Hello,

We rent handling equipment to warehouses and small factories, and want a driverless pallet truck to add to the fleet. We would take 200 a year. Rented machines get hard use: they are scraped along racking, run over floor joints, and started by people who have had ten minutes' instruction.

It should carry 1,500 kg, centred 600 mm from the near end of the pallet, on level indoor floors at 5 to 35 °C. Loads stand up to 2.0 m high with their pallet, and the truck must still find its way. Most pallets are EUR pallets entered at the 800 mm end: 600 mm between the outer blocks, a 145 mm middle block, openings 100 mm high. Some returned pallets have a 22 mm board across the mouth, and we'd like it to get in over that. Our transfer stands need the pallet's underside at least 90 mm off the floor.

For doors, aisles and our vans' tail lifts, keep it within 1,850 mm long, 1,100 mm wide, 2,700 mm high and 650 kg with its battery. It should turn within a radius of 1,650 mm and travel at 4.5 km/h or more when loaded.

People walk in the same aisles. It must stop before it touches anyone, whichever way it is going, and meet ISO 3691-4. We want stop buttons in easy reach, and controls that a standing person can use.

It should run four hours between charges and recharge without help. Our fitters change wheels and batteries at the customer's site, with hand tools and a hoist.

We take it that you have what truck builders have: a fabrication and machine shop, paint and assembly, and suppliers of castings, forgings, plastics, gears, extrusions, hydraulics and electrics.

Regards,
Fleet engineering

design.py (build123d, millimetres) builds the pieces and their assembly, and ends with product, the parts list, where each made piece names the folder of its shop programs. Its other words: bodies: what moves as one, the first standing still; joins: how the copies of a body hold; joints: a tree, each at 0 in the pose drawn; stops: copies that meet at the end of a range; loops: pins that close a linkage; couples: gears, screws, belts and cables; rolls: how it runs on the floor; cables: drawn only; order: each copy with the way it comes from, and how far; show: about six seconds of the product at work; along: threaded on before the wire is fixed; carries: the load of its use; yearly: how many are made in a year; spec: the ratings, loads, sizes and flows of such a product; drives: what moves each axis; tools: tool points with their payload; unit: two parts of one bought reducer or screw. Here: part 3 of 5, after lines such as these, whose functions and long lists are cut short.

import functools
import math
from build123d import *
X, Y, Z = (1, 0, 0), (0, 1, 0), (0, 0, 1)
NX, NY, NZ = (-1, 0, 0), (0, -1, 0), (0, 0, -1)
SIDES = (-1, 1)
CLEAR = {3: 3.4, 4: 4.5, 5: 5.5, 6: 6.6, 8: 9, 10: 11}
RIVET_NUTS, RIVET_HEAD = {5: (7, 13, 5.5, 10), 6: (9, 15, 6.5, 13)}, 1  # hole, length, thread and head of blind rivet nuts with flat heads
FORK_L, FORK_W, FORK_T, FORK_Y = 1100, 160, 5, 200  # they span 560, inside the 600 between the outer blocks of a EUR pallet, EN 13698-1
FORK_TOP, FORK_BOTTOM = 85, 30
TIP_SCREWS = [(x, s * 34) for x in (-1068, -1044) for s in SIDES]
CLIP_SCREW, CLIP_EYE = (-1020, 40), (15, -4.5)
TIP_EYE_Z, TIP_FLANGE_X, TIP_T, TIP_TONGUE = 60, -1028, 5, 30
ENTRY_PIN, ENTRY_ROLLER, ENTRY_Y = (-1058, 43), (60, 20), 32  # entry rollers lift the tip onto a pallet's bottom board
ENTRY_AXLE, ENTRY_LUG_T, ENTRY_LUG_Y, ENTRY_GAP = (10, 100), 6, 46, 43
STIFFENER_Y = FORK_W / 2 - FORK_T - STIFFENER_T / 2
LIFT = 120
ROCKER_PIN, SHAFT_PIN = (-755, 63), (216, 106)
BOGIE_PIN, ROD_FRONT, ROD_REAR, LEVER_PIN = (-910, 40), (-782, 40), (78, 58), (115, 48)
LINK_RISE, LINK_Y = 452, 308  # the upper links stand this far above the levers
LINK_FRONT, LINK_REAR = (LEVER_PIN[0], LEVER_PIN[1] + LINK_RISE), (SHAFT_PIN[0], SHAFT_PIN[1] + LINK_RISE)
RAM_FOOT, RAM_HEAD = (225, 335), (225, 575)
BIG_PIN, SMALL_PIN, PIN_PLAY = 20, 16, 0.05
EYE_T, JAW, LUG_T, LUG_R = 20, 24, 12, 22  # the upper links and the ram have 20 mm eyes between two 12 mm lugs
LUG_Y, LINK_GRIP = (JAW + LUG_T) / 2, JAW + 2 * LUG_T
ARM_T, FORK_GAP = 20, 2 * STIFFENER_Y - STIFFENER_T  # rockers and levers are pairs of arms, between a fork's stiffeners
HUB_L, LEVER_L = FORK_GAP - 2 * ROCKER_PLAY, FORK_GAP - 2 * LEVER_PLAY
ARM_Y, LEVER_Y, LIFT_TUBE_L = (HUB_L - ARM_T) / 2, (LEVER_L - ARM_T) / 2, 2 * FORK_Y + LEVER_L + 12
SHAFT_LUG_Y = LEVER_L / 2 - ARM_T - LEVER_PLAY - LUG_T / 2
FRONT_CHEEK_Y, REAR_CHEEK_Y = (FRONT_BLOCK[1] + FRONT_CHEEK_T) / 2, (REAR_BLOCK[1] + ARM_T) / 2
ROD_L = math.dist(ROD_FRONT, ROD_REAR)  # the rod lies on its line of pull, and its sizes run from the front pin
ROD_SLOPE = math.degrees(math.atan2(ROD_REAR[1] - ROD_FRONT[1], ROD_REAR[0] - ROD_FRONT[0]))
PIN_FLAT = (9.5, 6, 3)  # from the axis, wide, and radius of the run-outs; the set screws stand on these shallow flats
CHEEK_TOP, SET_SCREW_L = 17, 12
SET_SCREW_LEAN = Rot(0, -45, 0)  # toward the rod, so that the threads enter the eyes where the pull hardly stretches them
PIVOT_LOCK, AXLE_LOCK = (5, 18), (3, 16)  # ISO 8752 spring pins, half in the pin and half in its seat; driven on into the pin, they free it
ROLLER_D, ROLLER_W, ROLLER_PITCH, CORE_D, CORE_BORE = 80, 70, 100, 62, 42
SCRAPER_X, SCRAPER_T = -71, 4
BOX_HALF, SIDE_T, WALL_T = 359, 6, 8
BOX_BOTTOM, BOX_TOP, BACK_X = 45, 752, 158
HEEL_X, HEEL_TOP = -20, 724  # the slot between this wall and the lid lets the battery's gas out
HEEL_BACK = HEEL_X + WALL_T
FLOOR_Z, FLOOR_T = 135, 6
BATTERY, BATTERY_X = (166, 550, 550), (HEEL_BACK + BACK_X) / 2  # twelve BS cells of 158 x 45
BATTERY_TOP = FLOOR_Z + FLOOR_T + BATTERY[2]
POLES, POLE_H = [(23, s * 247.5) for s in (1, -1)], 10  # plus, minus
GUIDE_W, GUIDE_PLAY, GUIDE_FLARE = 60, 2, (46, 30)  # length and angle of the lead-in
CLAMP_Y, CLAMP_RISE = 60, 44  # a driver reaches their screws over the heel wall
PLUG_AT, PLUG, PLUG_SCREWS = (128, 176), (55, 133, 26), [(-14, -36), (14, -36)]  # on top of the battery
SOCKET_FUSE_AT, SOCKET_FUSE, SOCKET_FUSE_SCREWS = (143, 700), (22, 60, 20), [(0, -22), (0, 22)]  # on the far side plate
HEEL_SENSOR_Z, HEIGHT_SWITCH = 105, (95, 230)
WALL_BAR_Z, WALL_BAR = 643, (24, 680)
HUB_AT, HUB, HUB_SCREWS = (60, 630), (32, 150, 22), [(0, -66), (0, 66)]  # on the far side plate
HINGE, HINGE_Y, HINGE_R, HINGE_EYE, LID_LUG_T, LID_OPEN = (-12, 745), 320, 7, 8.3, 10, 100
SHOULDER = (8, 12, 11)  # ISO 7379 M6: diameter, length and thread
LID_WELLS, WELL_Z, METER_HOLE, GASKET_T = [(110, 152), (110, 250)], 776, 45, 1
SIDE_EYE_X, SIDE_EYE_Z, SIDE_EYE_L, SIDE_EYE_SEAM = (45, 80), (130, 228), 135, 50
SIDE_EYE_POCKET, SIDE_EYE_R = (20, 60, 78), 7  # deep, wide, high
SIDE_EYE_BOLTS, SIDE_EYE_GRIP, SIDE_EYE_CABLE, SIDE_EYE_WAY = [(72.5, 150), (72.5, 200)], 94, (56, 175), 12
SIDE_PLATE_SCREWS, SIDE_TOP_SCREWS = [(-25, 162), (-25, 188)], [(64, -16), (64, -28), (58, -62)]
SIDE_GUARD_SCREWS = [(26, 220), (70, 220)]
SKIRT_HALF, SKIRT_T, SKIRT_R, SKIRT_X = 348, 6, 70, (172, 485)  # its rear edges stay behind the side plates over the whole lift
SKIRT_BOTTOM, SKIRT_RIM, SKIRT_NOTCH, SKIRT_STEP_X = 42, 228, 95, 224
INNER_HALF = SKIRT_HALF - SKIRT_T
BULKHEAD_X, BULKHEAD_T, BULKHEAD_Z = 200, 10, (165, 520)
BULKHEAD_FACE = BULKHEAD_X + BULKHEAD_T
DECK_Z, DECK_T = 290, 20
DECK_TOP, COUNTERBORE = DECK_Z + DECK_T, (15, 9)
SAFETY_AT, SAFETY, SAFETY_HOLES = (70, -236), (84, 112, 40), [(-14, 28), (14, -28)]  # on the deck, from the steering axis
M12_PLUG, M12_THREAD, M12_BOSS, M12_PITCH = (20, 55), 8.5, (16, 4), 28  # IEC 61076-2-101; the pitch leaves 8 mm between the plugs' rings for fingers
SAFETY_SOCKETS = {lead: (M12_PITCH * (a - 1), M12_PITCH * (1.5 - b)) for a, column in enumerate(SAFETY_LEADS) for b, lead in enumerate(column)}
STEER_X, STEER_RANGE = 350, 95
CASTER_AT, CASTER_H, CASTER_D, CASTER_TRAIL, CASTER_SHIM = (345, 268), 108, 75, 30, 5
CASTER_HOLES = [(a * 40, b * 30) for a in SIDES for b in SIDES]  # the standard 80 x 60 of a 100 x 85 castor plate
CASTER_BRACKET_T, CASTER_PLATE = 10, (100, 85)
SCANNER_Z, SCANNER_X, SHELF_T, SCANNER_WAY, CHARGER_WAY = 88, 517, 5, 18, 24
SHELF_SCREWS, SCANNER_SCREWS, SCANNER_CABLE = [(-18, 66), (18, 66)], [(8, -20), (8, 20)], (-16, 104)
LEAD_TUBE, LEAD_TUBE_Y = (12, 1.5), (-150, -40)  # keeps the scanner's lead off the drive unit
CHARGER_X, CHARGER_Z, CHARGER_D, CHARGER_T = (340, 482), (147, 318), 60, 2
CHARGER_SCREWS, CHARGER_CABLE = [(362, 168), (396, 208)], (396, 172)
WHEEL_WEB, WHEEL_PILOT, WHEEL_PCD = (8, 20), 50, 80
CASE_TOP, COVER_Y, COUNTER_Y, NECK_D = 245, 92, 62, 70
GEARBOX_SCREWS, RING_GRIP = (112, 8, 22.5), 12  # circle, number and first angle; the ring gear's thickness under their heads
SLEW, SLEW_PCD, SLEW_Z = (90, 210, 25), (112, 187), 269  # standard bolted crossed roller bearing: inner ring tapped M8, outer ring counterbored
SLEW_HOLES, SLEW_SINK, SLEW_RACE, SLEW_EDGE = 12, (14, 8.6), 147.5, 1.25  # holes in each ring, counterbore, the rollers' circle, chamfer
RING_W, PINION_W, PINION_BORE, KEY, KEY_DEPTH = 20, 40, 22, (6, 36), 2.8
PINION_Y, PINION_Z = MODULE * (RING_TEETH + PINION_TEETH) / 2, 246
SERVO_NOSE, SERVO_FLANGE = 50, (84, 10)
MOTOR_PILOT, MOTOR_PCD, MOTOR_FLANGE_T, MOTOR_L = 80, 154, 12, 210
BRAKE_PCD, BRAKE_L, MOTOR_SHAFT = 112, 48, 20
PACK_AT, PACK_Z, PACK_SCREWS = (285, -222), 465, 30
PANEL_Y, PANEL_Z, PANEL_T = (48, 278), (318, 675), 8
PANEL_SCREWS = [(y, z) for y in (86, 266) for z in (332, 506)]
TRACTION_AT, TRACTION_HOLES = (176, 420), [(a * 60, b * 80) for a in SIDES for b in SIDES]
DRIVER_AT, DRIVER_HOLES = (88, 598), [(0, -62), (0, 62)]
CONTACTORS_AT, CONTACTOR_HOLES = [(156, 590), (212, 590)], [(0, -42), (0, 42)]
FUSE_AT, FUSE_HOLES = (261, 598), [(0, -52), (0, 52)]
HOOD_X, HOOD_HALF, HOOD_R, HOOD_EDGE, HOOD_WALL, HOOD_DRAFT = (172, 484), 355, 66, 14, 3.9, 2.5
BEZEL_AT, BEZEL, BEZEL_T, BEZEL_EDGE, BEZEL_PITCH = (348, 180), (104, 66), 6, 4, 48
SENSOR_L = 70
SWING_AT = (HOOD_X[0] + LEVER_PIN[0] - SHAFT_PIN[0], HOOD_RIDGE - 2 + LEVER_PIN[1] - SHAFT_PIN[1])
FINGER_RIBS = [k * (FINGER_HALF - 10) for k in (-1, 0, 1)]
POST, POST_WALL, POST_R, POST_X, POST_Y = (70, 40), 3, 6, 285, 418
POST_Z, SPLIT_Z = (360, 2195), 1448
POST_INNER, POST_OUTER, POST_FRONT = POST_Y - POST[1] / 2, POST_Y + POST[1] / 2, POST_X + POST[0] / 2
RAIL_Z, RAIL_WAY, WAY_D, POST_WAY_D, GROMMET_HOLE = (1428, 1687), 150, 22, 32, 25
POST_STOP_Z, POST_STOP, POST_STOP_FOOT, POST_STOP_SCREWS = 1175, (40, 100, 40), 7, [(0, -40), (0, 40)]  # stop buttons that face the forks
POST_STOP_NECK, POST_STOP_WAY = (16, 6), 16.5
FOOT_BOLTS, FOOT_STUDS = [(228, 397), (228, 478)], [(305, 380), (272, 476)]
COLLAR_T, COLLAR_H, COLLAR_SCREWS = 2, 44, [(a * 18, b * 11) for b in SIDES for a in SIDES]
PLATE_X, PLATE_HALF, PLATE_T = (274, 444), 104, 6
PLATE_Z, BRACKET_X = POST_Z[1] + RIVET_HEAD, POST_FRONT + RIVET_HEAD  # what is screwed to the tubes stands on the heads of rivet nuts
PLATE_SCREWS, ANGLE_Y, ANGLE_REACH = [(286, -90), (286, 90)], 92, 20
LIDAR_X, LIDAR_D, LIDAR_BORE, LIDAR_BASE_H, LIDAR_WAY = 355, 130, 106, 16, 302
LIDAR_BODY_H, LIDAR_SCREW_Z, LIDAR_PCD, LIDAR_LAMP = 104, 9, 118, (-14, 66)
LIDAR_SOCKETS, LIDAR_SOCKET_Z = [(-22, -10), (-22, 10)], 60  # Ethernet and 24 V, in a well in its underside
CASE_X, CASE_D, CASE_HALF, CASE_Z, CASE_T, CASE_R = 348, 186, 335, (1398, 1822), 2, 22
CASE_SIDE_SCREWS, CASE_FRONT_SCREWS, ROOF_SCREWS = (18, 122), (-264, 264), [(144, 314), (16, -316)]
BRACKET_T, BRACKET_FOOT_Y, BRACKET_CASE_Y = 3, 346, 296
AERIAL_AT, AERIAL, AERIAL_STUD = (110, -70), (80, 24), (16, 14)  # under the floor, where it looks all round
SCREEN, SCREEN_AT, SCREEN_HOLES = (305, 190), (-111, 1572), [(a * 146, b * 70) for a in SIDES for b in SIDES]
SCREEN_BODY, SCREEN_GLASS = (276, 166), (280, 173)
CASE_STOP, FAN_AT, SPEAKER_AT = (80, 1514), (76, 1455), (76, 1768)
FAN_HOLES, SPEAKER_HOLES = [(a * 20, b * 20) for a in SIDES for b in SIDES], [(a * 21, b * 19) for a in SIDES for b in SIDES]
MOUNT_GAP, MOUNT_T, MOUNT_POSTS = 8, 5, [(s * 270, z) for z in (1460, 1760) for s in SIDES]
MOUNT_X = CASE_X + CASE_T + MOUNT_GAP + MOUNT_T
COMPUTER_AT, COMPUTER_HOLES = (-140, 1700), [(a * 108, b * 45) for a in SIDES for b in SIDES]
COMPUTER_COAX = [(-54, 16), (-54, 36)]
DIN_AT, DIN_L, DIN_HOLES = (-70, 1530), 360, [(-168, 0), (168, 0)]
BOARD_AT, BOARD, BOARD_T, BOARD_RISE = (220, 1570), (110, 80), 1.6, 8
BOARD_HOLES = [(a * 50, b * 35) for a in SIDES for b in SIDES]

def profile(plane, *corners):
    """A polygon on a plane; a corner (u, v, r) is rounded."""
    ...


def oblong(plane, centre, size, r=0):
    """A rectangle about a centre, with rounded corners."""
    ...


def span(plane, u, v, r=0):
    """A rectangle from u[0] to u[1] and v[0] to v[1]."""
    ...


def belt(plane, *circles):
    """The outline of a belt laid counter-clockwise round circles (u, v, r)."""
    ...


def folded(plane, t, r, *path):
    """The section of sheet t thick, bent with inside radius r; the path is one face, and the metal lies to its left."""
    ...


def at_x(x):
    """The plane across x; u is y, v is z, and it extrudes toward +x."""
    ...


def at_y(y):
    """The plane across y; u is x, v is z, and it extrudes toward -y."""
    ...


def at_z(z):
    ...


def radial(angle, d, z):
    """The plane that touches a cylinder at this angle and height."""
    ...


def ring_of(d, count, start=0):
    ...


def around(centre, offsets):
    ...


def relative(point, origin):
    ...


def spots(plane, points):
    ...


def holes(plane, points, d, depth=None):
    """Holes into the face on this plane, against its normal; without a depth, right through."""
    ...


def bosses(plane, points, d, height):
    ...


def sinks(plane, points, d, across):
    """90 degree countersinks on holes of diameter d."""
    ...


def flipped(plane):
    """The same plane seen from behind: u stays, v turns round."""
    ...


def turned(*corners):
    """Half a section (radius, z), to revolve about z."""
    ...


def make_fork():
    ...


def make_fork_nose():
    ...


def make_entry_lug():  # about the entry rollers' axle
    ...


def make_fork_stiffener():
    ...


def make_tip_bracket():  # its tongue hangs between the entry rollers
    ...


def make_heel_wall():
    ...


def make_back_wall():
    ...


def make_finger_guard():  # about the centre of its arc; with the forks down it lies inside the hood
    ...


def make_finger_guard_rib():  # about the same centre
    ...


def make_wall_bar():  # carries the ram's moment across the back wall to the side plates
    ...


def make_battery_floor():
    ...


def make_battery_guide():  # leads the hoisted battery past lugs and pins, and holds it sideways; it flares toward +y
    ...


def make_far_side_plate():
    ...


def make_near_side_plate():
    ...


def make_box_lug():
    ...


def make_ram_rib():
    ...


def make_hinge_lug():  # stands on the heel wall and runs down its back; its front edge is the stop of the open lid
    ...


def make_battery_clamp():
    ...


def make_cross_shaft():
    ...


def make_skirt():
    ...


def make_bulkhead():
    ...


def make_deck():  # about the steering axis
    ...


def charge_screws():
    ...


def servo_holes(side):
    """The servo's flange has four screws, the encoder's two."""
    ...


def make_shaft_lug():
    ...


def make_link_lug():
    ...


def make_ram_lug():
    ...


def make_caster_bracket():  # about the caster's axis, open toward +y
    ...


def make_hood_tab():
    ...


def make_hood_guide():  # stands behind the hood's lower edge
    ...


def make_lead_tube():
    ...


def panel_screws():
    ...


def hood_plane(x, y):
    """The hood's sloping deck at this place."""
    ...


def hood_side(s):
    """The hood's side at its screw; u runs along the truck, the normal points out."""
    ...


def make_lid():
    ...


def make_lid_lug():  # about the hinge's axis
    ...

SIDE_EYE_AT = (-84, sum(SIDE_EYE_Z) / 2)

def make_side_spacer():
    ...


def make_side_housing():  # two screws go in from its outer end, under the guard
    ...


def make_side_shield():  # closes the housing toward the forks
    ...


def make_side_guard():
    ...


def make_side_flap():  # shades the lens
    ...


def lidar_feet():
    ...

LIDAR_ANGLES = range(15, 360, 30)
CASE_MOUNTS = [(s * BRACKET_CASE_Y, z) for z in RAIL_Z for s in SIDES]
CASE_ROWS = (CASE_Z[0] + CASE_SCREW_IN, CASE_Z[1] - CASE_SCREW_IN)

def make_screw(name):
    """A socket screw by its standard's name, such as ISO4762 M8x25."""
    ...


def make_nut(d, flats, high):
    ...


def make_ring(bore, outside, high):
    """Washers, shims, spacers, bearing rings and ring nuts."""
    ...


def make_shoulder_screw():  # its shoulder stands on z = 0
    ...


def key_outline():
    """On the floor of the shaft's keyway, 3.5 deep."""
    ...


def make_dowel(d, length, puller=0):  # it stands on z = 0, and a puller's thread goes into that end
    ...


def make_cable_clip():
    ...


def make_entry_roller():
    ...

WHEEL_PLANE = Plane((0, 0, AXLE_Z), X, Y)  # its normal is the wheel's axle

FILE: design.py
def geared_nose():
    """The spigot that steering servo and steering encoder put through the deck, with the bore for their shaft."""
    low = PINION_Z + PINION_W + 1 - DECK_TOP
    revolve(turned((0, low), (SERVO_NOSE / 2 - 1, low), (SERVO_NOSE / 2 - 0.03, low + 1), (SERVO_NOSE / 2 - 0.03, 0), (0, 0)), Axis.Z)
    holes(at_z(0), [(0, 0)], 28.1, -low)
    holes(at_z(-10), [(0, 0)], 38, 10.2)


def make_steering_servo():
    with BuildPart() as servo:
        extrude(oblong(Plane.XY, (0, 0), (SERVO_FLANGE[0],) * 2, 8), SERVO_FLANGE[1])
        bosses(Plane.XY, [(0, 0)], 62, 75)
        extrude(oblong(at_z(75), (0, 0), (60, 60), 8), 100)
        bosses(at_z(175), [(0, 0)], 56, 25)
        extrude(span(at_x(30), (-12, 12), (140, 165), 3), 10)
        geared_nose()
        holes(Plane.XY, servo_holes(-1), CLEAR[6])
    return servo.part


def make_steering_encoder():
    with BuildPart() as encoder:
        extrude(oblong(Plane.XY, (0, 0), (SERVO_FLANGE[0], 56), 14), SERVO_FLANGE[1])
        bosses(Plane.XY, [(0, 0)], 54, 52)
        geared_nose()
        holes(Plane.XY, servo_holes(1), CLEAR[6])
    return encoder.part


def make_keyed_shaft():  # z = 0 is the pinion's underside
    r, deck = (PINION_BORE - 0.02) / 2, DECK_TOP - PINION_Z
    with BuildPart() as shaft:
        revolve(turned((0, 0.5), (r - 0.5, 0.5), (r, 1), (r, PINION_W), (14, PINION_W), (14, deck - 20.1), (18, deck - 20.1), (18, deck - 10.1), (14, deck - 10.1), (14, deck - 1), (0, deck - 1)), Axis.Z)
        extrude(key_outline(), KEY[0], mode=Mode.SUBTRACT)
        holes(at_z(14), [(0, 0)], 5, 14)
    return shaft.part


def make_caster_plate():  # z = 0 is its top
    with BuildPart() as plate:
        extrude(oblong(Plane.XY, (0, 0), CASTER_PLATE, 8), -5)
        revolve(turned((0, -5), (28, -5), (28, -12), (10, -12), (10, -18), (15, -18), (15, -22), (0, -22)), Axis.Z)
        holes(Plane.XY, CASTER_HOLES, CLEAR[8])
    return plate.part


CASTER_AXLE, CASTER_SPRING = (-CASTER_TRAIL, CASTER_D / 2 - CASTER_H), (24, -42)


def make_caster_fork():  # with its axle bolt and the drum of its spring; the sprung arm is drawn fixed at its ride height
    with BuildPart() as fork:
        bosses(at_z(-17.9), [(0, 0)], 56, 5.8)
        for y in (-16, 21):
            extrude(belt(at_y(y), (*CASTER_AXLE, 12), (*CASTER_SPRING, 16), (18, -17, 0), (-18, -17, 0)), 5)
        bosses(at_y(16), [CASTER_SPRING], 28, 32)
        holes(Plane.XY, [(0, 0)], 20.2, 19)
        bosses(at_y(25), [CASTER_AXLE], 10, 50)
        for y in (-21, 25):
            bosses(at_y(y), [CASTER_AXLE], 12.5, 4)
    return fork.part


def make_caster_wheel():  # with its side shields
    half = [(5.05, 15.8), (24, 15.8), (27, 13), (28, 15), (CASTER_D / 2, 15, 4)]
    with BuildPart() as wheel:
        revolve(turned(*half, *[(p[0], -p[1], *p[2:]) for p in half[::-1]]), Axis.Z)
    return wheel.part


# ---------------------------------------------------------------- bought hydraulics
RAM_D, RAM_PORT, PACK_PORT = 40, (8, -52, 55), (-62, 12)  # G1/4 ports
FERRULE, HOSE_R = (18, 50), 78  # the crimped ends of the hose, and its bend


def make_ram_barrel():  # about its foot pin, with the hose's end on its elbow
    x, y, z = RAM_PORT
    with BuildPart() as barrel:
        revolve(turned((0, 26), (28, 26), (28, 172), (31, 172), (31, 200), (RAM_D / 2 + 0.05, 200), (RAM_D / 2 + 0.05, 160), (23, 160), (23, 36), (0, 36)), Axis.Z)
        extrude(belt(Plane.XZ, (0, 0, 19), (19, 27, 0), (-19, 27, 0)), EYE_T / 2, both=True)
        bosses(at_y(-24), [(x, z)], 22, -y - 13)  # elbow
        bosses(at_z(z), [(x, y)], *FERRULE)
        holes(at_z(z + FERRULE[1]), [(x, y)], 6, FERRULE[1] + 3)
        holes(at_y(y), [(x, z)], 6, -y - 18)
        holes(Plane.XZ, [(0, 0)], SMALL_PIN)
    return barrel.part


def make_ram():  # its stop ring meets the gland after the full stroke
    head = RAM_HEAD[1] - RAM_FOOT[1]
    with BuildPart() as ram:
        revolve(turned((0, 36), (22.5, 36), (22.5, 160 - LIFT), (RAM_D / 2, 160 - LIFT), (RAM_D / 2, head - 26), (0, head - 26)), Axis.Z)
        extrude(belt(Plane.XZ, (0, head, 19), (-16, head - 27, 0), (16, head - 27, 0)), EYE_T / 2, both=True)
        holes(Plane.XZ, [(0, head)], SMALL_PIN)
    return ram.part


PACK_BACK, PUMP_SCREWS = BULKHEAD_FACE - PACK_AT[0], [(-40, 40), (40, -40)]


def make_valve_block():  # pump, check, relief and lowering valves, with the hose's end on its port
    with BuildPart() as block:
        extrude(span(at_z(-25), (PACK_BACK, 55), (-50, 50), 3), 50)
        bosses(at_x(55), [(-25, 0)], 34, 42)
        bosses(at_x(55), [(22, 0)], 20, 16)
        bosses(at_z(25), [PACK_PORT], *FERRULE)
        holes(at_z(25 + FERRULE[1]), [PACK_PORT], 6, FERRULE[1])
        bosses(at_z(-37), [(0, 0)], 94, 12)  # spigot of the tank
        bosses(at_z(25), [(-62, -30)], 22, 18)  # filler and breather
        holes(flipped(at_x(PACK_BACK)), [(s * PACK_SCREWS, 0) for s in SIDES], 10, 20)
        holes(at_z(25), PUMP_SCREWS, 6, 16)
    return block.part


def make_pump_motor():  # with its start relay
    with BuildPart() as motor:
        extrude(oblong(at_z(25), (0, 0), (96, 96), 8), 10)
        revolve(turned((0, 25), (48, 25), (48, 175, 8), (0, 175)), Axis.Z)
        extrude(span(at_x(42), (-22, 22), (75, 130), 6), 40)
        bosses(at_z(130), [(66, -11), (66, 11)], 12, 10)
        holes(Plane.XY, PUMP_SCREWS, CLEAR[6])
    return motor.part


def make_oil_tank():
    with BuildPart() as tank:
        revolve(turned((0, -140), (50, -140, 12), (50, -25), (47, -25), (47, -137, 9), (0, -137)), Axis.Z)
    return tank.part


# ---------------------------------------------------------------- bought electrics
def make_battery():  # its tray is built to the box
    deep, wide, high = BATTERY
    cells, plug = at_z(high - 6), relative(PLUG_AT, (BATTERY_X, 0))
    poles = [relative(p, (BATTERY_X, 0)) for p in POLES]
    with BuildPart() as battery:
        extrude(oblong(Plane.XY, (0, 0), (deep, wide), 4), high)
        chamfer(battery.edges().group_by(Axis.Z)[0], 3)
        extrude(oblong(at_z(high), (0, 0), (deep - 8, wide - 8), 2), -6, mode=Mode.SUBTRACT)
        bosses(cells, [(-10, 45 * (k - 5.5)) for k in range(12)], 30, 18)  # filler caps of twelve cells
        for k in range(11):
            extrude(oblong(cells, (poles[0][0] if k % 2 else 30, 45 * (k - 5)), (16, 60), 8), 5)  # cell connectors
        for s in SIDES:
            extrude(oblong(cells, (deep / 2 - 14, s * CLAMP_Y), (26, 60), 2), 6)  # ledge for a clamp
            extrude(profile(at_y(s * (wide / 2 - 2)), (-25, high), (25, high), (25, high + 50, 20), (-25, high + 50, 20)), 2, both=True)  # lifting eye
        holes(Plane.XZ, [(0, high + 26)], 25)
        extrude(oblong(cells, plug, PLUG[:2], 2), 6)  # shelf for the plug
        holes(at_z(high), around(plug, PLUG_SCREWS), 5, 12)
        bosses(cells, poles, 22, POLE_H + 6)
        holes(at_z(high + POLE_H), poles[:1], 10, 16)
    return battery.part


def make_battery_fuse():  # a bar on the plus pole with a cube fuse
    with BuildPart() as fuse:
        extrude(span(Plane.XY, (-12, 12), (-46, 12), 4), 4)
        extrude(oblong(Plane.XY, (0, -34), (22, 22), 3), 22)
        holes(Plane.XY, [(0, 0)], CLEAR[10])
    return fuse.part


def make_socket_fuse():
    with BuildPart() as holder:
        extrude(oblong(Plane.XY, (0, 0), SOCKET_FUSE[:2], 4), SOCKET_FUSE[2])
        holes(at_z(12), SOCKET_FUSE_SCREWS, 5, 12)
    return holder.part


def box_unit(size, high, feet, clear, foot_t=5):
    """A cased unit on z = 0 with a foot plate."""
    plate = [max(s, 2 * max(abs(p[k]) for p in feet) + 14) for k, s in enumerate(size)]
    with BuildPart() as unit:
        extrude(oblong(Plane.XY, (0, 0), plate, 4), foot_t)
        extrude(oblong(Plane.XY, (0, 0), size, 6), high)
        holes(Plane.XY, feet, clear)
    return unit.part


def make_traction_controller():
    with BuildPart() as unit:
        add(box_unit((138, 144), 52, TRACTION_HOLES, CLEAR[5]))
        bosses(at_z(52), TRACTION_STUDS, 16, 12)
        extrude(oblong(at_z(52), (0, -45), (70, 26), 4), 10)
    return unit.part


TRACTION_STUDS = [(-50, 48), (-25, 48), (0, 48), (25, 48), (50, 48)]  # U, V, W, B-, B+


def make_steering_driver():
    return box_unit((76, 108), 42, DRIVER_HOLES, CLEAR[5])


def make_safety_relay():  # with a keyed M12 socket for each lead
    top, (d, high) = at_z(SAFETY[2]), M12_BOSS
    with BuildPart() as unit:
        extrude(oblong(Plane.XY, (0, 0), SAFETY[:2], 12), SAFETY[2])
        bosses(top, SAFETY_SOCKETS.values(), d, high)
        holes(top.offset(high), SAFETY_SOCKETS.values(), 12, M12_THREAD + 1)
        holes(top, SAFETY_HOLES, CLEAR[5])
    return unit.part


def make_safety_plug():  # its ring lies on z = 0
    r, end = M12_PLUG[0] / 2, M12_PLUG[1] - M12_THREAD
    with BuildPart() as plug:
        revolve(turned((0, -M12_THREAD), (5.5, -M12_THREAD), (6, 0.5 - M12_THREAD), (6, 0), (r, 0, 1), (r, 10, 1), (r - 1, 10), (r - 1, 32), (r - 3, end, 2), (0, end)), Axis.Z)
    return plug.part


def make_contactor():
    with BuildPart() as unit:
        add(box_unit((48, 66), 56, CONTACTOR_HOLES, CLEAR[5]))
        bosses(at_z(56), [(0, -18), (0, 18)], 16, 10)
    return unit.part


def make_fuse_holder():
    with BuildPart() as unit:
        add(box_unit((34, 88), 28, FUSE_HOLES, CLEAR[5]))
        bosses(at_z(28), [(0, -30), (0, 30)], 16, 10)
    return unit.part


def make_battery_plug():  # both halves, mated; the battery's half is screwed down
    with BuildPart() as plug:
        extrude(oblong(Plane.XY, (0, 0), PLUG[:2], 4), PLUG[2])
        holes(Plane.XY, PLUG_SCREWS, CLEAR[5])
    return plug.part


def make_sensor_hub():
    with BuildPart() as hub:
        extrude(oblong(Plane.XY, (0, 0), HUB[:2], 6), HUB[2])
        bosses(at_z(HUB[2]), [(0, v) for v in HUB_PORTS], 12, 8)
        holes(at_z(12), HUB_SCREWS, 5, 12)
    return hub.part


HUB_PORTS = range(-50, 51, 20)


def make_grommet():  # a slit nylon snap bushing; its head lies on z = 0
    r = GROMMET_HOLE / 2
    with BuildPart() as grommet:
        revolve(turned((r - 1.4, -6), (r - 0.4, -6), (r + 0.4, -CASE_T), (r, -CASE_T), (r, 0), (r + 2, 0), (r + 2, 1.6, 0.8), (r - 1.4, 1.6, 1)), Axis.Z, 345)
    return grommet.part


def make_rubber_grommet(hole, wall):  # its outer lip lies on z = 0
    r, lip = hole / 2, 1.5
    with BuildPart() as grommet:
        revolve(turned((r - lip, -wall - lip), (r, -wall - lip), (r + 0.6, -wall), (r, -wall), (r, 0), (r + 2, 0), (r + 2, lip, 1), (r - lip, lip)), Axis.Z)
    return grommet.part


def make_barrel_sensor():  # M18 x 1; its face is z = 0
    with BuildPart() as sensor:
        bosses(Plane.XY, [(0, 0)], 18, SENSOR_L)
        chamfer(sensor.edges().filter_by(GeomType.CIRCLE), 1)
    return sensor.part


def make_side_sensor():
    deep, wide, high = SIDE_EYE_POCKET
    with BuildPart() as sensor:
        extrude(oblong(at_x(SIDE_EYE_X[0] + 1), (SIDE_EYE_AT[0], SIDE_EYE_AT[1] + 2), (wide - 2, high - 4), SIDE_EYE_R), deep - 2)
        holes(at_z(SIDE_EYE_AT[1] + high / 2), SIDE_TOP_SCREWS[2:], 5, 9)
    return sensor.part


def make_scanner_base():
    with BuildPart() as base:
        loft([oblong(Plane.XY, (0, 0), (60, 62), 5), oblong(at_z(10), (0, 0), (60, 62), 5), oblong(at_z(36), (-2, 0), (52, 54), 10)], ruled=True)
        holes(at_z(9), SCANNER_SCREWS, 4, 9)
        extrude(oblong(Plane((27, 0, 23), Y, (26, 0, 6)), (0, 0), (28, 16), 2), 1, both=True, mode=Mode.SUBTRACT)  # window of its display
    return base.part


def make_scanner_head():
    with BuildPart() as head:
        revolve(turned((0, 36), (22, 36), (27, 70), (0, 70)), Axis.Z)
        extrude(profile(at_z(70), (-30, -31, 8), (32, -31, 26), (32, 31, 26), (-30, 31, 8)), 16)
        fillet(head.edges().group_by(Axis.Z)[-1], 4)
        extrude(oblong(at_z(85), (-17, 0), (1, 70)), 1, mode=Mode.SUBTRACT)  # seam of the cap
    return head.part


def make_charging_block():  # its contacts face +y
    t = CHARGER_T
    with BuildPart() as block:
        extrude(span(at_y(CHARGER_D - 4), (CHARGER_X[0] + 2 * t + 1, CHARGER_X[1] - 2 * t - 1), (CHARGER_Z[0] + 2 * t + 1, CHARGER_Z[1] - 2 * t - 1), 2), CHARGER_D - 4 - t)
        holes(Plane.XZ, CHARGER_SCREWS, CLEAR[6])
        holes(at_y(t + 12), CHARGER_SCREWS, 12, CHARGER_D)
    return block.part


def make_charging_contact():
    with BuildPart() as contact:
        extrude(oblong(at_y(CHARGER_D), (0, 0), (120, 30), 4), 4)
    return contact.part


def make_panel_body(d, collar, rise, depth):
    """A panel fitting: its collar stands on z = 0, its threaded body goes through the panel."""
    with BuildPart() as body:
        revolve(turned((0, -depth), (d / 2 - 1, -depth), (d / 2, 1 - depth), (d / 2, 0), (collar / 2, 0), (collar / 2, rise, min(1.5, rise / 2)), (0, rise)), Axis.Z)
    return body.part


def make_knob(d, start, high, stem=0):
    with BuildPart() as knob:
        bosses(at_z(start + stem), [(0, 0)], d, high)
        fillet(knob.edges().group_by(Axis.Z)[-1], min(4, high / 2))
        if stem:
            bosses(at_z(start), [(0, 0)], 0.55 * d, stem)
    return knob.part


def make_main_switch_body():  # its skirt covers the bezel's hole
    with BuildPart() as body:
        add(make_panel_body(22, 29, BEZEL_T + 2, 44))
        revolve(turned((0, BEZEL_T + 0.2), (23, BEZEL_T + 0.2), (11, 16, 6), (11, 20), (0, 20)), Axis.Z)
    return body.part


def make_main_switch_knob():
    with BuildPart() as knob:
        bosses(at_z(20), [(0, 0)], 20, 20)
        extrude(oblong(at_z(40), (0, 0), (32, 38), 10), 12)
        fillet(knob.edges().group_by(Axis.Z)[-1], 4)
    return knob.part


def make_post_stop_box():  # z = 0 is its back; its neck lines the hole in the post and lets the leads through
    wide, tall, deep = POST_STOP
    with BuildPart() as box:
        extrude(oblong(Plane.XY, (0, 0), (wide, tall), 6), deep)
        bosses(flipped(Plane.XY), [(0, 0)], *POST_STOP_NECK)
        holes(Plane.XY, POST_STOP_SCREWS, CLEAR[5])
        holes(at_z(deep), POST_STOP_SCREWS, 10, deep - POST_STOP_FOOT)
    return box.part


def make_meter():
    with BuildPart() as meter:
        add(make_panel_body(METER_HOLE - 1, 55, 6, 28))
        holes(at_z(6), [(0, 0)], 42, 3)
    return meter.part


def make_lidar_body():
    with BuildPart() as body:
        bosses(at_z(LIDAR_BASE_H), [(0, 0)], LIDAR_D, LIDAR_BODY_H)
        bosses(at_z(4), [(0, 0)], LIDAR_BORE - 0.1, LIDAR_BASE_H - 4)
        revolve(span(Plane.XZ, (LIDAR_D / 2 - 0.6, LIDAR_D), (82, 83)), Axis.Z, mode=Mode.SUBTRACT)  # seam of the housing
        holes(radial(LIDAR_LAMP[0], LIDAR_D, LIDAR_LAMP[1]), [(0, 0)], 24, 4)
        for angle in LIDAR_ANGLES:
            holes(radial(angle, LIDAR_BORE, LIDAR_SCREW_Z), [(0, 0)], 4, 11)
        extrude(oblong(Plane.XY, (-14, 0), (48, 44), 8), LIDAR_SOCKET_Z + 8, mode=Mode.SUBTRACT)  # well for the plugs, and the way out of it
        extrude(span(Plane.XY, (-LIDAR_BORE, 0), (-8, 8)), LIDAR_BASE_H, mode=Mode.SUBTRACT)
        bosses(at_z(LIDAR_SOCKET_Z), LIDAR_SOCKETS, 12, 8)
    return body.part


def make_lidar_head():
    z = LIDAR_BASE_H + LIDAR_BODY_H
    with BuildPart() as head:
        revolve(turned((0, z), (LIDAR_D / 2, z), (LIDAR_D / 2, z + 21, 3), (52, z + 21), (52, z + 24), (58, z + 24, 1), (58, z + 31, 3), (50, z + 31), (50, z + 38, 3), (34, z + 38), (33, z + 79, 6),
                       (7, z + 79), (6, z + 78), (0, z + 78)), Axis.Z)
        bosses(at_z(z + 21), ring_of(121, 4, 45), 5, 2)  # screw heads of its two flanges
        bosses(at_z(z + 38), ring_of(82, 4), 5.5, 1.5)
    return head.part


def make_lidar_lamp():
    with BuildPart() as lamp:
        revolve(turned((0, -4), (12, -4), (12, 1), (9, 1), (7, 4, 3), (0, 4)), Axis.Z)
    return lamp.part


CAMERA_DROP, CAMERA_NECK, CAMERA_BACK, CAMERA_TILT, CAMERA_PAN = 74, 56, 17, 20, -22


def camera_plane():
    return Plane((0, 0, -CAMERA_DROP), Y, Vector(1, 0, 0).rotate(Axis.Y, CAMERA_TILT))


def make_camera_stem():  # hangs from z = 0 by its stud; its arm runs down behind the camera
    with BuildPart() as stem:
        revolve(turned((0, PLATE_T), (3, PLATE_T), (3, 0), (9, 0), (9, -44), (11, -44), (11, -CAMERA_NECK), (0, -CAMERA_NECK)), Axis.Z)
        extrude(profile(Plane.XZ, (-CAMERA_BACK, 0), (14, 0), (14, -44, 4), (-15, -44, 3), (-22.5, -58, 6), (-22.5, -78, 1), (-25.5, -78, 1), (-25.5, -54, 8), (-CAMERA_BACK, -38, 8)), 10, both=True)
    return stem.part


def make_camera():
    with BuildPart() as camera:
        revolve(camera_plane().location * turned((0, -20), (16, -20, 12), (29, 30, 60), (29, 60, 2), (24, 60), (21, 54), (9, 54), (7, 57), (0, 57)), Axis(camera_plane().origin, camera_plane().z_dir))
        bosses(at_z(-CAMERA_DROP), [(0, 0)], 26, CAMERA_DROP - CAMERA_NECK)
        holes(Plane.XY, [(0, 0)], 22, CAMERA_NECK)
    return camera.part


def make_warning_lamp():
    with BuildPart() as lamp:
        revolve(turned((0, PLATE_T), (3, PLATE_T), (3, 0), (22, 0), (24, -20, 30), (23, -58, 7), (0, -58)), Axis.Z)
    return lamp.part


def make_screen():  # z = 0 is the panel's face
    with BuildPart() as screen:
        extrude(oblong(Plane.XY, (0, 0), SCREEN, 10), 8)
        extrude(oblong(Plane.XY, (0, 0), SCREEN_BODY, 3), -34)
        extrude(oblong(at_z(7), (0, 0), [s + 2.4 for s in SCREEN_GLASS], 3), 1, mode=Mode.SUBTRACT)
        holes(at_z(6.8), SCREEN_HOLES, 4, 6.8)
    return screen.part


def make_screen_glass():
    with BuildPart() as glass:
        extrude(oblong(at_z(7), (0, 0), SCREEN_GLASS, 2), 1)
    return glass.part


def make_fan():
    with BuildPart() as fan:
        extrude(oblong(Plane.XY, (0, 0), (50, 50), 4), 15)
        holes(Plane.XY, [(0, 0)], 47)
        bosses(at_z(1), [(0, 0)], 22, 13)
        with Locations((0, 0, 2)), PolarLocations(17, 4):
            Box(15, 3, 2)
        holes(Plane.XY, FAN_HOLES, 3)
    return fan.part


def make_speaker():
    with BuildPart() as speaker:
        extrude(oblong(Plane.XY, (0, 0), (50, 46), 3), 4)
        revolve(turned((0, 4), (19, 4), (13, 12), (13, 20), (0, 20)), Axis.Z)
        sinks(flipped(Plane.XY), [(0, 0)], 18, 34)
        holes(Plane.XY, SPEAKER_HOLES, 3)
    return speaker.part


def make_computer():
    with BuildPart() as unit:
        add(box_unit((200, 130), 58, COMPUTER_HOLES, CLEAR[4], 3))
        with Locations((0, 0, 58)), GridLocations(12, 1, 15, 1):
            Box(6, 132, 16, mode=Mode.SUBTRACT)  # cooling fins
        bosses(at_x(100), COMPUTER_COAX, 6.3, 9)  # RP-SMA sockets of its radio
    return unit.part


def make_aerial():  # a puck that hangs from z = 0 by its hollow stud
    (d, high), (stud_d, length) = AERIAL, AERIAL_STUD
    with BuildPart() as aerial:
        revolve(turned((0, -high), (d / 2 - 3, -high, 10), (d / 2, 0), (stud_d / 2, 0), (stud_d / 2, length), (stud_d / 2 - 2, length), (stud_d / 2 - 2, 0), (0, 0)), Axis.Z)
    return aerial.part


def make_din_rail():  # EN 60715 top-hat rail 35 x 7.5
    with BuildPart() as rail:
        extrude(folded(Plane.YZ, 1, 0.8, (-17.5, 6.5), (-13.5, 6.5), (-13.5, 0), (13.5, 0), (13.5, 6.5), (17.5, 6.5)), DIN_L / 2, both=True)
        holes(Plane.XY, DIN_HOLES, CLEAR[4])
    return rail.part


def make_rail_unit(wide, tall, high):  # clips on the top-hat rail
    with BuildPart() as unit:
        extrude(oblong(at_z(4), (0, 0), (wide, tall), 2), high)
        extrude(profile(Plane.YZ, (-16.9, 3), (16.9, 3), (16.9, 6.5), (17.5, 6.5), (17.5, 7.5), (-17.5, 7.5), (-17.5, 6.5), (-16.9, 6.5)), wide, both=True, mode=Mode.SUBTRACT)
    return unit.part


# ---------------------------------------------------------------- places
def put(point, way=Z):
    """At a point, with the piece's z along way."""
    return Plane(point, z_dir=way).location


def across(pivot, y, side=0):
    """On a pivot (x, z) at y; with a side, the piece's z points to that side."""
    return put((pivot[0], y, pivot[1]), (0, side, 0)) if side else Pos(pivot[0], y, pivot[1])


def turn(side):
    """Half a turn for a piece that faces the other way on this side."""
    return Rot(0, 0, 0 if side > 0 else 180)


FORKS = [s * FORK_Y for s in SIDES]
PAIRS = [(y, s) for y in FORKS for s in SIDES]
ROLLERS = [((BOGIE_PIN[0] + a * ROLLER_PITCH / 2, BOGIE_PIN[1]), y) for y in FORKS for a in SIDES]
RODS = [across(ROD_FRONT, y) * Rot(0, -ROD_SLOPE, 0) for y in FORKS]
PIVOTS = [(pivot, y) for y in FORKS for pivot in (ROCKER_PIN, LEVER_PIN)]
JOINT_ASIDE = Rot(0, 0, 90)  # turns a bush's joint square to the rod's pull

ARM_BUSHES = [across(pivot, y + s * (wide / 2 - ARM_T), s) * JOINT_ASIDE for pivot, wide in ((ROCKER_PIN, HUB_L), (LEVER_PIN, LEVER_L), (ROD_REAR, LEVER_L), (SHAFT_PIN, LEVER_L)) for y, s in PAIRS]
ROCKER_SHIMS = [across(pivot, y + s * gap / 2, -s) for pivot, gap in ((ROCKER_PIN, FORK_GAP), (ROD_FRONT, HUB_L - 2 * ARM_T)) for y, s in PAIRS]
LEVER_SHIMS = [across(LEVER_PIN, FORKS[0] + s * FORK_GAP / 2, -s) for s in SIDES] + [across(SHAFT_PIN, FORKS[0] + s * (SHAFT_LUG_Y + LUG_T / 2), s) for s in SIDES]
PIVOT_LOCKS = [across(pivot, y + STIFFENER_Y) for pivot, y in PIVOTS] + [across(ROD_FRONT, y + ARM_Y) * Pos(0, 0, PIVOT_LOCK[1]) for y in FORKS]
ACROSS = Plane((0, 0, 0), Z, Y).location  # lays a pin along y, with its cross hole upright or its flats on top
LINK_PINS = [(pivot, s * LINK_Y, -s) for pivot in (LINK_FRONT, LINK_REAR) for s in SIDES] + [(RAM_FOOT, 0, -1), (RAM_HEAD, 0, -1)]
PIN_SEATS = [(across(pivot, y + s * LINK_GRIP / 2, s), LINK_GRIP) for pivot, y, s in LINK_PINS] + [(across(BOGIE_PIN, y - HUB_L / 2, -1), HUB_L) for y in FORKS]
SENSORS = [((-FORK_L + 12, y, TIP_EYE_Z), TIP_FLANGE_X) for y in FORKS] + [((HEEL_X, 0, HEEL_SENSOR_Z), HEEL_BACK)] + [((BACK_X + WALL_T + 5, s * HEIGHT_SWITCH[0], HEIGHT_SWITCH[1]), BULKHEAD_FACE) for s in SIDES]
STEER = Pos(STEER_X, 0, 0)
WHEEL = STEER * WHEEL_PLANE.location
DECK = Pos(STEER_X, 0, DECK_TOP)
PINIONS = [Pos(STEER_X, s * PINION_Y, PINION_Z) * Rot(0, 0, 90) for s in SIDES]
CASTERS = [Pos(CASTER_AT[0], s * CASTER_AT[1], CASTER_H) for s in SIDES]
PANEL = at_x(BULKHEAD_FACE + PANEL_T).location
PACK = Pos(*PACK_AT, PACK_Z)
SAFETY_TOP = DECK_TOP + SAFETY[2] + M12_BOSS[1]
SAFETY_PLUGS = dict(zip(SAFETY_SOCKETS, around((STEER_X + SAFETY_AT[0], SAFETY_AT[1]), SAFETY_SOCKETS.values())))
SIDE = Pos(0, -BOX_HALF - SIDE_T, 0)
CHARGER = Pos(0, SKIRT_HALF, 0)
PLUS_POLE = Pos(*POLES[0], BATTERY_TOP + POLE_H)
SCANNER = Pos(SCANNER_X, 0, SCANNER_Z)
BEZEL_PLACE = hood_plane(*BEZEL_AT).location
HOOD_STOP, HOOD_KEY = [BEZEL_PLACE * Pos(0, s * BEZEL_PITCH / 2) for s in SIDES]
POSTS = [Pos(POST_X, s * POST_Y, 0) * turn(-s) for s in SIDES]
LIDAR = Pos(LIDAR_X, 0, PLATE_Z + PLATE_T)
CASE = Pos(CASE_X, 0, 0)
CASE_FRONT = at_x(CASE_X + CASE_D).location
CASE_NEAR = CASE * at_y(-CASE_HALF).location
COVER_SCREWS = [((CASE_X + x, s * CASE_HALF, z), (0, s, 0)) for z in CASE_ROWS for s in SIDES for x in CASE_SIDE_SCREWS] + [((CASE_X + CASE_D, y, z), X) for z in CASE_ROWS for y in CASE_FRONT_SCREWS]
COVER_SCREWS += [((CASE_X + x, y, CASE_Z[1]), Z) for x, y in ROOF_SCREWS]  # they blank two spare mounts
MOUNT = at_x(MOUNT_X).location
AERIAL_ROOT = Vector(CASE_X + AERIAL_AT[0], AERIAL_AT[1], CASE_Z[0])
FLIP = Rot(180, 0, 0)
BAR_NUTS = spots(at_z(POST_Z[1]), PLATE_SCREWS)
ANGLE_NUTS = spots(at_x(POST_FRONT), [(s * ANGLE_Y, PLATE_Z - ANGLE_REACH) for s in SIDES])
RAIL_NUTS = spots(at_x(POST_FRONT), [(s * BRACKET_FOOT_Y, z) for z in RAIL_Z for s in SIDES])
POST_STOPS = spots(flipped(at_x(POST_X - POST[0] / 2)), [(s * POST_Y, -POST_STOP_Z) for s in SIDES])
POST_NUTS = [p * Pos(*q) for p in POST_STOPS for q in POST_STOP_SCREWS]
SCREWS = {  # name: (standard, places); all that go into metal are set with medium threadlocker
    "Tip screw": ("ISO10642 M5x10", [Pos(x, y + v, FORK_TOP) for y in FORKS for x, v in TIP_SCREWS + [CLIP_SCREW]]),
    "Pin set screw": (f"ISO4026 M6x{SET_SCREW_L}", [rod * Pos(ROD_L, s * REAR_CHEEK_Y, 0) * SET_SCREW_LEAN * Pos(0, 0, PIN_FLAT[0] + SET_SCREW_L) for rod in RODS for s in SIDES]),
    "Scraper screw": ("ISO10642 M4x8", [Pos(BOGIE_PIN[0] + SCRAPER_X, y, FORK_TOP) for y in FORKS]),
    "Clamp screw": ("ISO7380 M6x12", [put((BACK_X - TIP_T, s * CLAMP_Y, BATTERY_TOP + CLAMP_RISE), NX) for s in SIDES]),
    "Plug screw": ("ISO4762 M5x35", spots(at_z(BATTERY_TOP + PLUG[2]), around(PLUG_AT, PLUG_SCREWS))),
    "Pole screw": ("ISO4762 M10x16", [PLUS_POLE * Pos(0, 0, 4)]),
    "Socket fuse screw": ("ISO7380 M5x16", [across(p, BOX_HALF + SIDE_T, 1) for p in around(SOCKET_FUSE_AT, SOCKET_FUSE_SCREWS)]),
    "Hub screw": ("ISO7380 M5x16", [across(p, BOX_HALF + SIDE_T, 1) for p in around(HUB_AT, HUB_SCREWS)]),
    "Side housing screw": ("ISO4762 M6x100", [SIDE * across(p, -SIDE_EYE_GRIP, -1) for p in SIDE_EYE_BOLTS]),
    "Side shield screw": ("ISO7380 M5x20", [SIDE * put((SIDE_EYE_X[0] - BULKHEAD_T, y, z), NX) for y, z in SIDE_PLATE_SCREWS]),
    "Blanking screw": ("ISO7380 M5x8", [SIDE * Pos(*p, SIDE_EYE_Z[1]) for p in SIDE_TOP_SCREWS[:2]]),
    "Side sensor screw": ("ISO7380 M5x16", [SIDE * Pos(*SIDE_TOP_SCREWS[2], SIDE_EYE_Z[1])]),
    "Side guard screw": ("ISO7380 M6x30", [SIDE * across(p, -SIDE_EYE_L - EYE_T, -1) for p in SIDE_GUARD_SCREWS]),
    "Shaft screw": ("ISO7380 M8x16", [across(SHAFT_PIN, s * (INNER_HALF + 2), s) for s in SIDES]),
    "Caster screw": ("ISO4762 M8x20", [c * put((*p, -5), NZ) for c in CASTERS for p in CASTER_HOLES]),
    "Wheel screw": ("ISO4762 M10x25", [WHEEL * put((*p, WHEEL_WEB[0]), NZ) for p in ring_of(WHEEL_PCD, 6)]),
    "Ring gear screw": ("ISO4762 M8x25", [STEER * Pos(*p, CASE_TOP + RING_GRIP) for p in ring_of(*GEARBOX_SCREWS)]),
    "Outer ring screw": ("ISO4762 M8x30", [STEER * Pos(*p, SLEW_Z + SLEW[2] - SLEW_SINK[1]) for p in ring_of(SLEW_PCD[1], SLEW_HOLES)]),
    "Slewing ring screw": ("ISO4762 M8x25", [DECK * Pos(*p, -COUNTERBORE[1]) for p in ring_of(SLEW_PCD[0], SLEW_HOLES)]),
    "Motor screw": ("ISO4762 M8x25", [DECK * Pos(*p, MOTOR_FLANGE_T) for p in ring_of(MOTOR_PCD, 4, 45)]),
    "Brake screw": ("ISO4762 M6x60", [DECK * Pos(*p, MOTOR_L + BRAKE_L) for p in ring_of(BRAKE_PCD, 3, 60)]),
    "Encoder screw": ("ISO4762 M4x10", [DECK * Pos(0, s * 36, MOTOR_L + BRAKE_L + 3) for s in SIDES]),
    "Servo screw": ("ISO4762 M6x20", [DECK * Pos(*p, SERVO_FLANGE[1]) for s in SIDES for p in around((0, s * PINION_Y), servo_holes(s))]),
    "Pinion screw": ("ISO7380 M5x12", [p * put((0, 0, -2), NZ) for p in PINIONS]),
    "Charge relay screw": ("ISO4762 M5x12", [DECK * Pos(*p, 5) for p in charge_screws()]),
    "Safety relay screw": ("ISO4762 M5x50", [DECK * Pos(*p, SAFETY[2]) for p in around(SAFETY_AT, SAFETY_HOLES)]),
    "Pump motor screw": ("ISO4762 M6x20", [PACK * Pos(*p, 35) for p in PUMP_SCREWS]),
    "Controller plate screw": ("ISO4762 M6x20", [PANEL * Pos(*p) for p in PANEL_SCREWS]),
    "Controller screw": ("ISO4762 M5x12", [PANEL * Pos(*p, 5) for p in panel_screws()]),
    "Shelf screw": ("ISO7380 M6x12", spots(at_x(SKIRT_X[1] + SHELF_T), SHELF_SCREWS)),
    "Scanner screw": ("ISO4762 M4x12", [SCANNER * put((*p, -SHELF_T), NZ) for p in SCANNER_SCREWS]),
    "Charger screw": ("ISO4762 M6x20", [across(p, SKIRT_HALF + CHARGER_T + 12, 1) for p in CHARGER_SCREWS]),
    "Hood screw": ("ISO7380 M6x12", [hood_side(s).offset(1.6).location for s in SIDES]),
    "Foot bolt": ("ISO7380 M10x65", [across(p, s * POST_INNER, s) for s in SIDES for p in FOOT_BOLTS]),
    "Foot screw": ("ISO4762 M10x50", [across(p, s * INNER_HALF, -s) for s in SIDES for p in FOOT_STUDS]),
    "Collar screw": ("ISO7380 M5x10", [post * across((x, SPLIT_Z + z), -POST[1] / 2 - COLLAR_T, -1) for post in POSTS for x, z in COLLAR_SCREWS]),
    "Lidar plate screw": ("ISO7380 M6x20", [p * Pos(0, 0, RIVET_HEAD + PLATE_T) for p in BAR_NUTS]),
    "Angle screw": ("ISO7380 M5x16", [p * Pos(0, 0, RIVET_HEAD + BRACKET_T) for p in ANGLE_NUTS]),
    "Angle top screw": ("ISO7380 M5x8", [put((BRACKET_X + ANGLE_REACH, s * ANGLE_Y, PLATE_Z - BRACKET_T), NZ) for s in SIDES]),
    "Lidar base screw": ("ISO7380 M5x16", [LIDAR * put((*p, -PLATE_T), NZ) for p in lidar_feet()]),
    "Lidar screw": ("ISO7380 M4x20", [LIDAR * radial(a, LIDAR_D, LIDAR_SCREW_Z).location for a in LIDAR_ANGLES]),
    "Bracket screw": ("ISO4762 M6x20", [p * Pos(0, 0, RIVET_HEAD + BRACKET_T) for p in RAIL_NUTS]),
    "Post stop screw": ("ISO4762 M5x20", [p * Pos(0, 0, RIVET_HEAD + POST_STOP_FOOT) for p in POST_NUTS]),
    "Case screw": ("ISO7380 M6x12", spots(at_x(CASE_X + CASE_T), CASE_MOUNTS)),
    "Mounting screw": ("ISO7380 M6x12", [MOUNT * Pos(*p) for p in MOUNT_POSTS]),
    "Cover screw": ("ISO7380 M4x8", [put(*p) for p in COVER_SCREWS]),
    "Screen screw": ("ISO4762 M4x8", [CASE_FRONT * put((*p, -CASE_T), NZ) for p in around(SCREEN_AT, SCREEN_HOLES)]),
    "Grille screw": ("ISO7380 M3x8", [CASE_NEAR * Pos(*p, 1) for p in around(FAN_AT, FAN_HOLES) + around(SPEAKER_AT, SPEAKER_HOLES)]),
    "Computer screw": ("ISO4762 M4x8", [MOUNT * Pos(*p, 3) for p in around(COMPUTER_AT, COMPUTER_HOLES)]),
    "Rail screw": ("ISO7380 M4x6", [MOUNT * Pos(*p, 1) for p in around(DIN_AT, DIN_HOLES)]),
    "Board screw": ("ISO7380 M3x6", [MOUNT * Pos(*p, BOARD_RISE + BOARD_T) for p in around(BOARD_AT, BOARD_HOLES)]),
}


def copies(piece, places):
    return [place * piece for place in places]


def screws(name):
    return copies(make_screw(SCREWS[name][0]), SCREWS[name][1])


if __name__ == "__main__":
    assembly = Compound(children=[
        make_skirt(),  # Skirt-1
        Pos(BULKHEAD_X, 0, 0) * make_bulkhead(),  # Bulkhead-1
        Pos(STEER_X, 0, DECK_Z) * make_deck(),  # Deck-1
        *copies(make_shaft_lug(), [across(SHAFT_PIN, y + s * SHAFT_LUG_Y) for y, s in PAIRS] + [across(SHAFT_PIN, s * (INNER_HALF - LUG_T / 2)) for s in SIDES]),  # Shaft lug
        *copies(make_link_lug(), [across(LINK_REAR, a * LINK_Y + s * LUG_Y) for a in SIDES for s in SIDES]),  # Link lug
        *copies(make_ram_lug(), [across(RAM_FOOT, s * LUG_Y) for s in SIDES]),  # Ram lug
        *copies(make_caster_bracket(), [Pos(CASTER_AT[0], s * CASTER_AT[1], 0) * turn(s) for s in SIDES]),  # Caster bracket
        *copies(make_hood_tab(), [hood_side(s).location * Pos(0, 0, -HOOD_WALL) for s in SIDES]),  # Hood tab
        *copies(make_hood_guide(), [Pos(SKIRT_X[1] - 2 * SKIRT_T, s * 180, SKIRT_RIM) for s in SIDES]),  # Hood guide
        Pos(SKIRT_X[1] - SKIRT_T - LEAD_TUBE[0] / 2, 0, SCANNER_CABLE[1]) * make_lead_tube(),  # Lead tube-1
        across(SHAFT_PIN, 0, 1) * make_cross_shaft(),  # Cross shaft-1
        *copies(make_ring(8.4, 24, 2), [across(SHAFT_PIN, s * INNER_HALF, s) for s in SIDES]),  # Shaft washer
        *copies(make_fork(), [Pos(0, y, 0) for y in FORKS]),  # Fork
        *copies(make_fork_nose(), [Pos(0, y, 0) for y in FORKS]),  # Fork nose
        *copies(make_fork_stiffener(), [Pos(0, y + s * STIFFENER_Y, 0) for y, s in PAIRS]),  # Fork stiffener
        *copies(make_entry_lug(), [across(ENTRY_PIN, y + s * ENTRY_LUG_Y) for y, s in PAIRS]),  # Entry lug
        *copies(make_dowel(*ENTRY_AXLE), [across(ENTRY_PIN, y - ENTRY_AXLE[1] / 2, 1) for y in FORKS]),  # Entry axle
        *copies(make_entry_roller(), [across(ENTRY_PIN, y + s * ENTRY_Y, 1) for y, s in PAIRS]),  # Entry roller
        *copies(make_ring(ENTRY_AXLE[0] + 0.2, 14, ENTRY_GAP), [across(ENTRY_PIN, y - ENTRY_GAP / 2, 1) for y in FORKS]),  # Entry spacer
        *copies(make_tip_bracket(), [Pos(0, y, 0) for y in FORKS]),  # Tip bracket
        *copies(make_cable_clip(), [Pos(CLIP_SCREW[0], y + CLIP_SCREW[1], FORK_TOP - FORK_T) for y in FORKS]),  # Cable clip
        Pos(HEEL_X, 0, 0) * make_heel_wall(),  # Heel wall-1
        Pos(BACK_X, 0, 0) * make_back_wall(),  # Back wall-1
        Pos(BACK_X + WALL_T, 0, WALL_BAR_Z) * make_wall_bar(),  # Wall bar-1
        across(SWING_AT, 0) * make_finger_guard(),  # Finger guard-1
        *copies(make_finger_guard_rib(), [across(SWING_AT, y) for y in FINGER_RIBS]),  # Finger guard rib
        Pos(0, 0, FLOOR_Z) * make_battery_floor(),  # Battery floor-1
        *copies(make_battery_guide(), [Pos(HEEL_BACK + GUIDE_W / 2, s * (BATTERY[1] / 2 + GUIDE_PLAY), FLOOR_Z + FLOOR_T) * turn(s) for s in SIDES]),  # Battery guide
        Pos(0, -BOX_HALF - SIDE_T / 2, 0) * make_near_side_plate(),  # Near side plate-1
        Pos(0, BOX_HALF + SIDE_T / 2, 0) * make_far_side_plate(),  # Far side plate-1
        *copies(make_box_lug(), [across(LINK_FRONT, a * LINK_Y + s * LUG_Y) for a in SIDES for s in SIDES]),  # Box lug
        *copies(make_ram_rib(), [across(RAM_HEAD, s * LUG_Y) for s in SIDES]),  # Ram rib
        *copies(make_hinge_lug(), [across(HINGE, s * (HINGE_Y + (SHOULDER[1] + LUG_T) / 2)) for s in SIDES]),  # Hinge lug
        *copies(make_shoulder_screw(), [across(HINGE, s * (HINGE_Y + SHOULDER[1] / 2), -s) for s in SIDES]),  # Hinge screw
        Pos(BATTERY_X, 0, FLOOR_Z + FLOOR_T) * make_battery(),  # Battery-1
        *copies(make_battery_clamp(), [Pos(BACK_X, s * CLAMP_Y, BATTERY_TOP) for s in SIDES]),  # Battery clamp
        Pos(*PLUG_AT, BATTERY_TOP) * make_battery_plug(),  # Battery plug-1
        PLUS_POLE * make_battery_fuse(),  # Battery fuse-1
        at_y(BOX_HALF).location * Pos(*SOCKET_FUSE_AT) * make_socket_fuse(),  # Socket fuse-1
        at_y(BOX_HALF).location * Pos(*HUB_AT) * make_sensor_hub(),  # Sensor hub-1
        *copies(make_barrel_sensor(), [put(p, X) for p, _ in SENSORS[:3]]),  # Photo-eye
        *copies(make_barrel_sensor(), [put(p, X) for p, _ in SENSORS[3:]]),  # Height switch
        *copies(make_nut(18, 24, 4), [put((x, *p[1:]), X) for p, x in SENSORS]),  # Sensor nut
        SIDE * make_side_spacer(),  # Side spacer-1
        SIDE * make_side_housing(),  # Side housing-1
        SIDE * make_side_sensor(),  # Side sensor-1
        SIDE * Pos(SIDE_EYE_X[0] - BULKHEAD_T, 0, 0) * make_side_shield(),  # Side shield-1
        SIDE * Pos(0, -SIDE_EYE_L, 0) * make_side_guard(),  # Side guard-1
        SIDE * Pos(0, WALL_T - SIDE_EYE_L, 0) * make_side_flap(),  # Side flap-1
        make_lid(),  # Lid-1
        *copies(make_lid_lug(), [across(HINGE, s * HINGE_Y) for s in SIDES]),  # Lid lug
        Pos(*LID_WELLS[0], WELL_Z + GASKET_T) * make_meter(),  # Battery gauge-1
        Pos(*LID_WELLS[1], WELL_Z + GASKET_T) * make_meter(),  # Charging socket-1
        *copies(make_ring(METER_HOLE, 53, GASKET_T), spots(at_z(WELL_Z), LID_WELLS)),  # Meter gasket
